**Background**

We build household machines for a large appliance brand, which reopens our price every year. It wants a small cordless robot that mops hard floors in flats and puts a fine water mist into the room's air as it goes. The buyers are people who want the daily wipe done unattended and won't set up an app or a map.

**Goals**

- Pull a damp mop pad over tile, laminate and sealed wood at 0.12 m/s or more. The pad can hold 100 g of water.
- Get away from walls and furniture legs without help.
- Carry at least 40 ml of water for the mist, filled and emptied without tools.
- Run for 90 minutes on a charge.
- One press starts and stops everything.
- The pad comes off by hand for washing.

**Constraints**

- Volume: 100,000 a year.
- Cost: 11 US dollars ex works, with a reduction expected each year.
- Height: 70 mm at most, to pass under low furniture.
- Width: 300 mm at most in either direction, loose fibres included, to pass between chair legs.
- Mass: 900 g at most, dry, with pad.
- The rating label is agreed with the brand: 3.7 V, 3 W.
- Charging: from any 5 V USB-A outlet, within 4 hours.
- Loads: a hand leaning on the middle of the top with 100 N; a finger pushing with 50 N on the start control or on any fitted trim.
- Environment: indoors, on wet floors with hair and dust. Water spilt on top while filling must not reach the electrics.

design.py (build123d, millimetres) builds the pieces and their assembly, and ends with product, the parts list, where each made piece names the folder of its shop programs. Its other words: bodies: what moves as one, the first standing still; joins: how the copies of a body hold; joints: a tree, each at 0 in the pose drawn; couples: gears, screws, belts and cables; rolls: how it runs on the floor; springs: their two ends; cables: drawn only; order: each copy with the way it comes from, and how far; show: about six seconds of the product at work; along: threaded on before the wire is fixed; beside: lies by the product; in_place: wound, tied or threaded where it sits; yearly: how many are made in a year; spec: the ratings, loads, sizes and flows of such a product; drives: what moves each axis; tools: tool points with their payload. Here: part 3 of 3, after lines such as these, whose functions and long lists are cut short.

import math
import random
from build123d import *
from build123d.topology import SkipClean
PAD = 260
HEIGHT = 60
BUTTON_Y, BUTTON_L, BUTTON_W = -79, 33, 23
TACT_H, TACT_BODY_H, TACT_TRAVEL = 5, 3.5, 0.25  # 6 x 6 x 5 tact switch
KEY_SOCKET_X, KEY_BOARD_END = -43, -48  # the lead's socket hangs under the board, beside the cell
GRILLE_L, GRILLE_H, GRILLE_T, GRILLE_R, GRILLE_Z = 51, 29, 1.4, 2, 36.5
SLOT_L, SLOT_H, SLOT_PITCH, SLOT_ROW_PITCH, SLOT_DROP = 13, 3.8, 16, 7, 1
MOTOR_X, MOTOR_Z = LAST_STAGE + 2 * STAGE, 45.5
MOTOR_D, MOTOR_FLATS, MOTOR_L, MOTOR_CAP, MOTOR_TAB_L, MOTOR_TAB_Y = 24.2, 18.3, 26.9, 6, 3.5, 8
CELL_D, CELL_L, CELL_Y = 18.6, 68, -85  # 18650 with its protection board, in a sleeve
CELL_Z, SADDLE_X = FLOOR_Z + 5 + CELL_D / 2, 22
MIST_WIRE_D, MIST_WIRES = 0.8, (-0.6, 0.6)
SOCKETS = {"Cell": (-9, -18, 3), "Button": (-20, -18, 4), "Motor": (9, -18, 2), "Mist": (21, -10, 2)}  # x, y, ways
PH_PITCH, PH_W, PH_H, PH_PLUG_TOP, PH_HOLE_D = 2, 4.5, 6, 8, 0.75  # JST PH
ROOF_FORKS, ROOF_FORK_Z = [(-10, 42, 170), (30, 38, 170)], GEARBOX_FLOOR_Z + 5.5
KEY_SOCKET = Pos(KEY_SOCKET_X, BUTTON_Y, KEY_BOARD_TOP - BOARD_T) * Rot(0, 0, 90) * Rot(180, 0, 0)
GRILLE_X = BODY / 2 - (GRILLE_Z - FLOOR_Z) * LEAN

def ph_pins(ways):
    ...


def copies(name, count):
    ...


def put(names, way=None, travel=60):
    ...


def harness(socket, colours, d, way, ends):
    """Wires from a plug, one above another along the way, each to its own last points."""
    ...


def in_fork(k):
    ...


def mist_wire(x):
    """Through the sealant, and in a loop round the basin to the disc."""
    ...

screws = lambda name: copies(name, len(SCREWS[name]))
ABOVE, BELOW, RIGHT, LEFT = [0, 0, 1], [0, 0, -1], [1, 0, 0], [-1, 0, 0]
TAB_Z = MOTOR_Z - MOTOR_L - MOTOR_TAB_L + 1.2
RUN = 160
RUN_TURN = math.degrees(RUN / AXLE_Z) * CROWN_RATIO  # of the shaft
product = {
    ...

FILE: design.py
    # Rails: VBUS 5 V 0.6 A from the USB socket to the charger; VBAT 3.7 V 1.5 Ah from the cell and its 1 A fuse (it trips at 1.8) through the master switch to VSYS, 0.8 A running.
    # Motor: VSYS, MOSFET Q1 and a shunt, by the motor lead (24 AWG); 0.33 to 0.46 A running, 1.3 A at the start. The controller cuts it after 10 s
    # over 0.55 A, and if that fails, its own 0.5 A fuse trips by 1 A.
    # Mist disc: MOSFET Q2 and coils L1 and L2, 0.35 A from VSYS, by the mist lead. The controller reads current and voltage, tunes to the disc between
    # 105 and 111 kHz, and stops when it runs dry; D4 clamps it at 73 V from peak to peak. Cell: plus, minus and thermistor by the cell lead.
    # Button and its lamp: controller U2, by the button lead, which has a plug at each end; a press stops motor and mist, and the master switch cuts both.
    # 120 mm of that lead lie in a loop beyond the last fork, so that the cover can lie on its back at the tray's front edge, plugged in.
    # The controller keeps the total within 3 W: it turns the mist down when the pad drags hard, and off in turns. Its firmware is not written
    "cables": [
        *harness("Motor", ("red", "black"), 1.2, [(-46, 57, 45), (-32, 48, 47), *[(x, y, ROOF_FORK_Z + 0.9) for x, y, _ in ROOF_FORKS], (54, 39, 45), (73, 35, 38)],
                 [[(MOTOR_X + 1, 23, 22), (MOTOR_X, 13, TAB_Z), (MOTOR_X, MOTOR_TAB_Y + 0.2, TAB_Z)],
                  [(MOTOR_X + 8, 20, 27), (MOTOR_X + 15, 2, 20), (MOTOR_X + 14, -14, 18), (MOTOR_X + 7, -20, TAB_Z), (MOTOR_X + 1, -16, TAB_Z), (MOTOR_X, -11, TAB_Z),
                   (MOTOR_X, -MOTOR_TAB_Y - 0.2, TAB_Z)]]),
        *harness("Cell", ("red", "black", "yellow"), 1.2, [(-65, 44, 43), (-70, 31, 35), (-74, 20, 23), in_fork(0), (-75, -22, 19), in_fork(1), (-55, -70, 21)],
                 [[(-CELL_L / 2 - 8, CELL_Y + y, CELL_Z + 1), (-CELL_L / 2, CELL_Y + y, CELL_Z + 1)] for y in (3, 0, -3)]),
        *harness("Button", ("red", "white", "blue", "black"), 1,
                 [(-76, 36, 42), (-82, 20, 32), (-84, 0, 21), in_fork(2), (-82, -38, 20), (-79, -66, 19), (-68, -86, 19), in_fork(3), (-47, -100, 21), (-43, -96, 28),
                  (-51, -91, 32), (-66, -88, 32), (-77, -76, 31), (-74, -63, 30), (-62, -62, 30)],
                 [[(KEY_SOCKET_X - 13, BUTTON_Y + y + 6, 31), *[tuple((KEY_SOCKET * Pos(y, -0.55 - back, PH_PLUG_TOP + out)).position) for back, out in ((4, 7), (0, 2), (0, 0))]]
                  for y, _ in ph_pins(4)]),
        *harness("Mist", ("red", "black"), MIST_WIRE_D, [(-48, 73, 42), (-43, 61, 43), (-33, 55, 44), (-24, 55, 45)], [mist_wire(x) for x in MIST_WIRES]),
    ],
    "order": [
        *[{"group": f"wheel {k}", "steps": [put(f"Wheel hub-{k}"), put(f"Tyre-{k}", way, 40)]} for k, way in ((1, LEFT), (2, RIGHT))],
        {"group": "axle", "steps": [put("Axle-1"), put("Crown gear-1", RIGHT), put("Thrust washer-1", RIGHT), put("@wheel 1", RIGHT), put("@wheel 2", LEFT)]},
        {"group": "shaft", "steps": [put("Drive shaft-1"), put("Crown pinion-1", BELOW, 15)]},
        # The same grease is wiped on the teeth, the pins and the axle's seats
        {"group": "drive", "steps": [
            put("Gearbox case-1"), put("Swivel bush-1", BELOW, 15), put("Swivel bush-2", ABOVE, 15), {"put": ["Swivel grease-1"], "in_place": "poured"},
            put("Turret housing-1", BELOW, 30), {"put": ["Turret clip-1"], "path": [[10, 0, 0], [0, 0, 25]]},
            put("@shaft", BELOW), put("Output gear-1", ABOVE, 25), put(["Motor-1", "Motor shaft-1"], BELOW, 45), put(copies("Motor screw", 2), ABOVE, 20),
            put("Motor pinion-1", ABOVE, 15), put(copies("Gear pin", 2), ABOVE, 25), put("Second gear-1", ABOVE, 25), put("First gear-1", ABOVE, 25),
            put("Gearbox lid-1", ABOVE, 20), put(screws("Lid screw"), ABOVE, 25),
            put("@axle", BELOW, 40), put("Turret disc-1", BELOW, 30), put(screws("Disc screw"), BELOW, 30)]},
        {"group": "main board", "steps": [put("Main board-1"), put(["USB socket-1", *[f"{name} socket-1" for name in SOCKETS]], ABOVE, 20),
                                          put(["Master switch-1", "Switch lever-1"], ABOVE, 20)]},
        {"group": "mist unit", "steps": [put("Tank-1"), put("Tank lid-1", ABOVE, 45), put("Wick spring-1", ABOVE, 50), put("Wick-1", ABOVE, 45),
                                         put(["Disc ring-1", "Mist disc-1"], ABOVE, 15), put("Disc retainer-1", ABOVE, 15), put(screws("Retainer screw"), ABOVE, 20),
                                         {"put": ["Lead sealant-1"], "in_place": "poured"}, put("Tank gasket-1", ABOVE, 20)]},
        {"group": "plate", "steps": [put("Mist plate-1"), put("Fill plug-1", BELOW, 15)]},
        {"group": "strap", "steps": [put("Cell strap-1"), put("Cell cushion-1", BELOW, 20)]},
        {"group": "button board", "steps": [put("Button board-1"), put(["Tact switch-1", "Tact plunger-1"], ABOVE, 10), put("Cover socket-1", BELOW, 15)]},
        {"group": "panel", "steps": [put("Top panel-1"), put("Button-1", BELOW, 20), put("@button board", BELOW, 20), put(screws("Button board screw"), BELOW, 20),
                                     put("Button film-1", ABOVE, 15)]},
        # The cover's plug goes in last, when the rest of its lead lies in the tray and the cover lies beside it.
        {"group": "cover", "steps": [put("Shell-1"), put("Grille-1", RIGHT, 15), put("Grille-2", LEFT, 15), put("@panel", ABOVE, 30), put(screws("Panel screw"), BELOW),
                                     put("Cover plug-1", BELOW, 40)]},
        {"group": "pad", "steps": [put("Pad backing-1"), put("Pad binding-1", BELOW, 10), put("Pad pile-1", BELOW, 10), put("Pad hem-1", ABOVE, 20), put("Pad fringe-1", ABOVE, 30)]},
        put("Base tray-1"), put("@drive", ABOVE), put(screws("Drive screw"), ABOVE, 30), put("@main board", ABOVE, 40), put(screws("Board screw"), ABOVE, 40),
        put("Cell-1", ABOVE), put("@strap", ABOVE), put(screws("Strap screw"), ABOVE), put("@mist unit", ABOVE), put(screws("Tank screw"), ABOVE, 30),
        put([f"{name} plug-1" for name in SOCKETS], ABOVE, 40), put("@cover", ABOVE), put(screws("Case screw"), BELOW), put("@plate", ABOVE, 20),
        put(copies("Hook patch", 4), BELOW, 15), put("@pad", BELOW, 30), put(["USB lead-1", "USB shell-1"], ABOVE, 20),
    ],
    "beside": ["USB lead-1", "USB shell-1"],
    "show": [{"move": {"button": TACT_TRAVEL}, "seconds": 0.3}, {"move": {"button": 0}, "seconds": 0.3},
             {"move": {"roll": RUN, "shaft": -RUN_TURN}, "seconds": 1.6, "steady": True},
             {"move": {"shaft": -RUN_TURN - 360}, "seconds": 2, "steady": True},
             {"move": {"roll": 2 * RUN, "shaft": -2 * RUN_TURN - 360}, "seconds": 1.6, "steady": True}],
    # Loads: a hand that leans on it, and a finger's full push on the button and on a grille.
    "spec": {"size": [PAD, PAD, HEIGHT], "grams": 800, "volts": 3.7, "watts": 3, "run_hours": 1.5,
             "loads": [{"on": "Top panel-1", "newtons": 100, "way": BELOW, "at": [0, 0, HEIGHT]},
                       {"on": "Button-1", "newtons": 50, "way": BELOW, "at": [0, BUTTON_Y, HEIGHT]},
                       {"on": "Grille-1", "newtons": 50, "way": LEFT, "at": [GRILLE_X, SLOT_PITCH / 2, GRILLE_Z]}]},
}
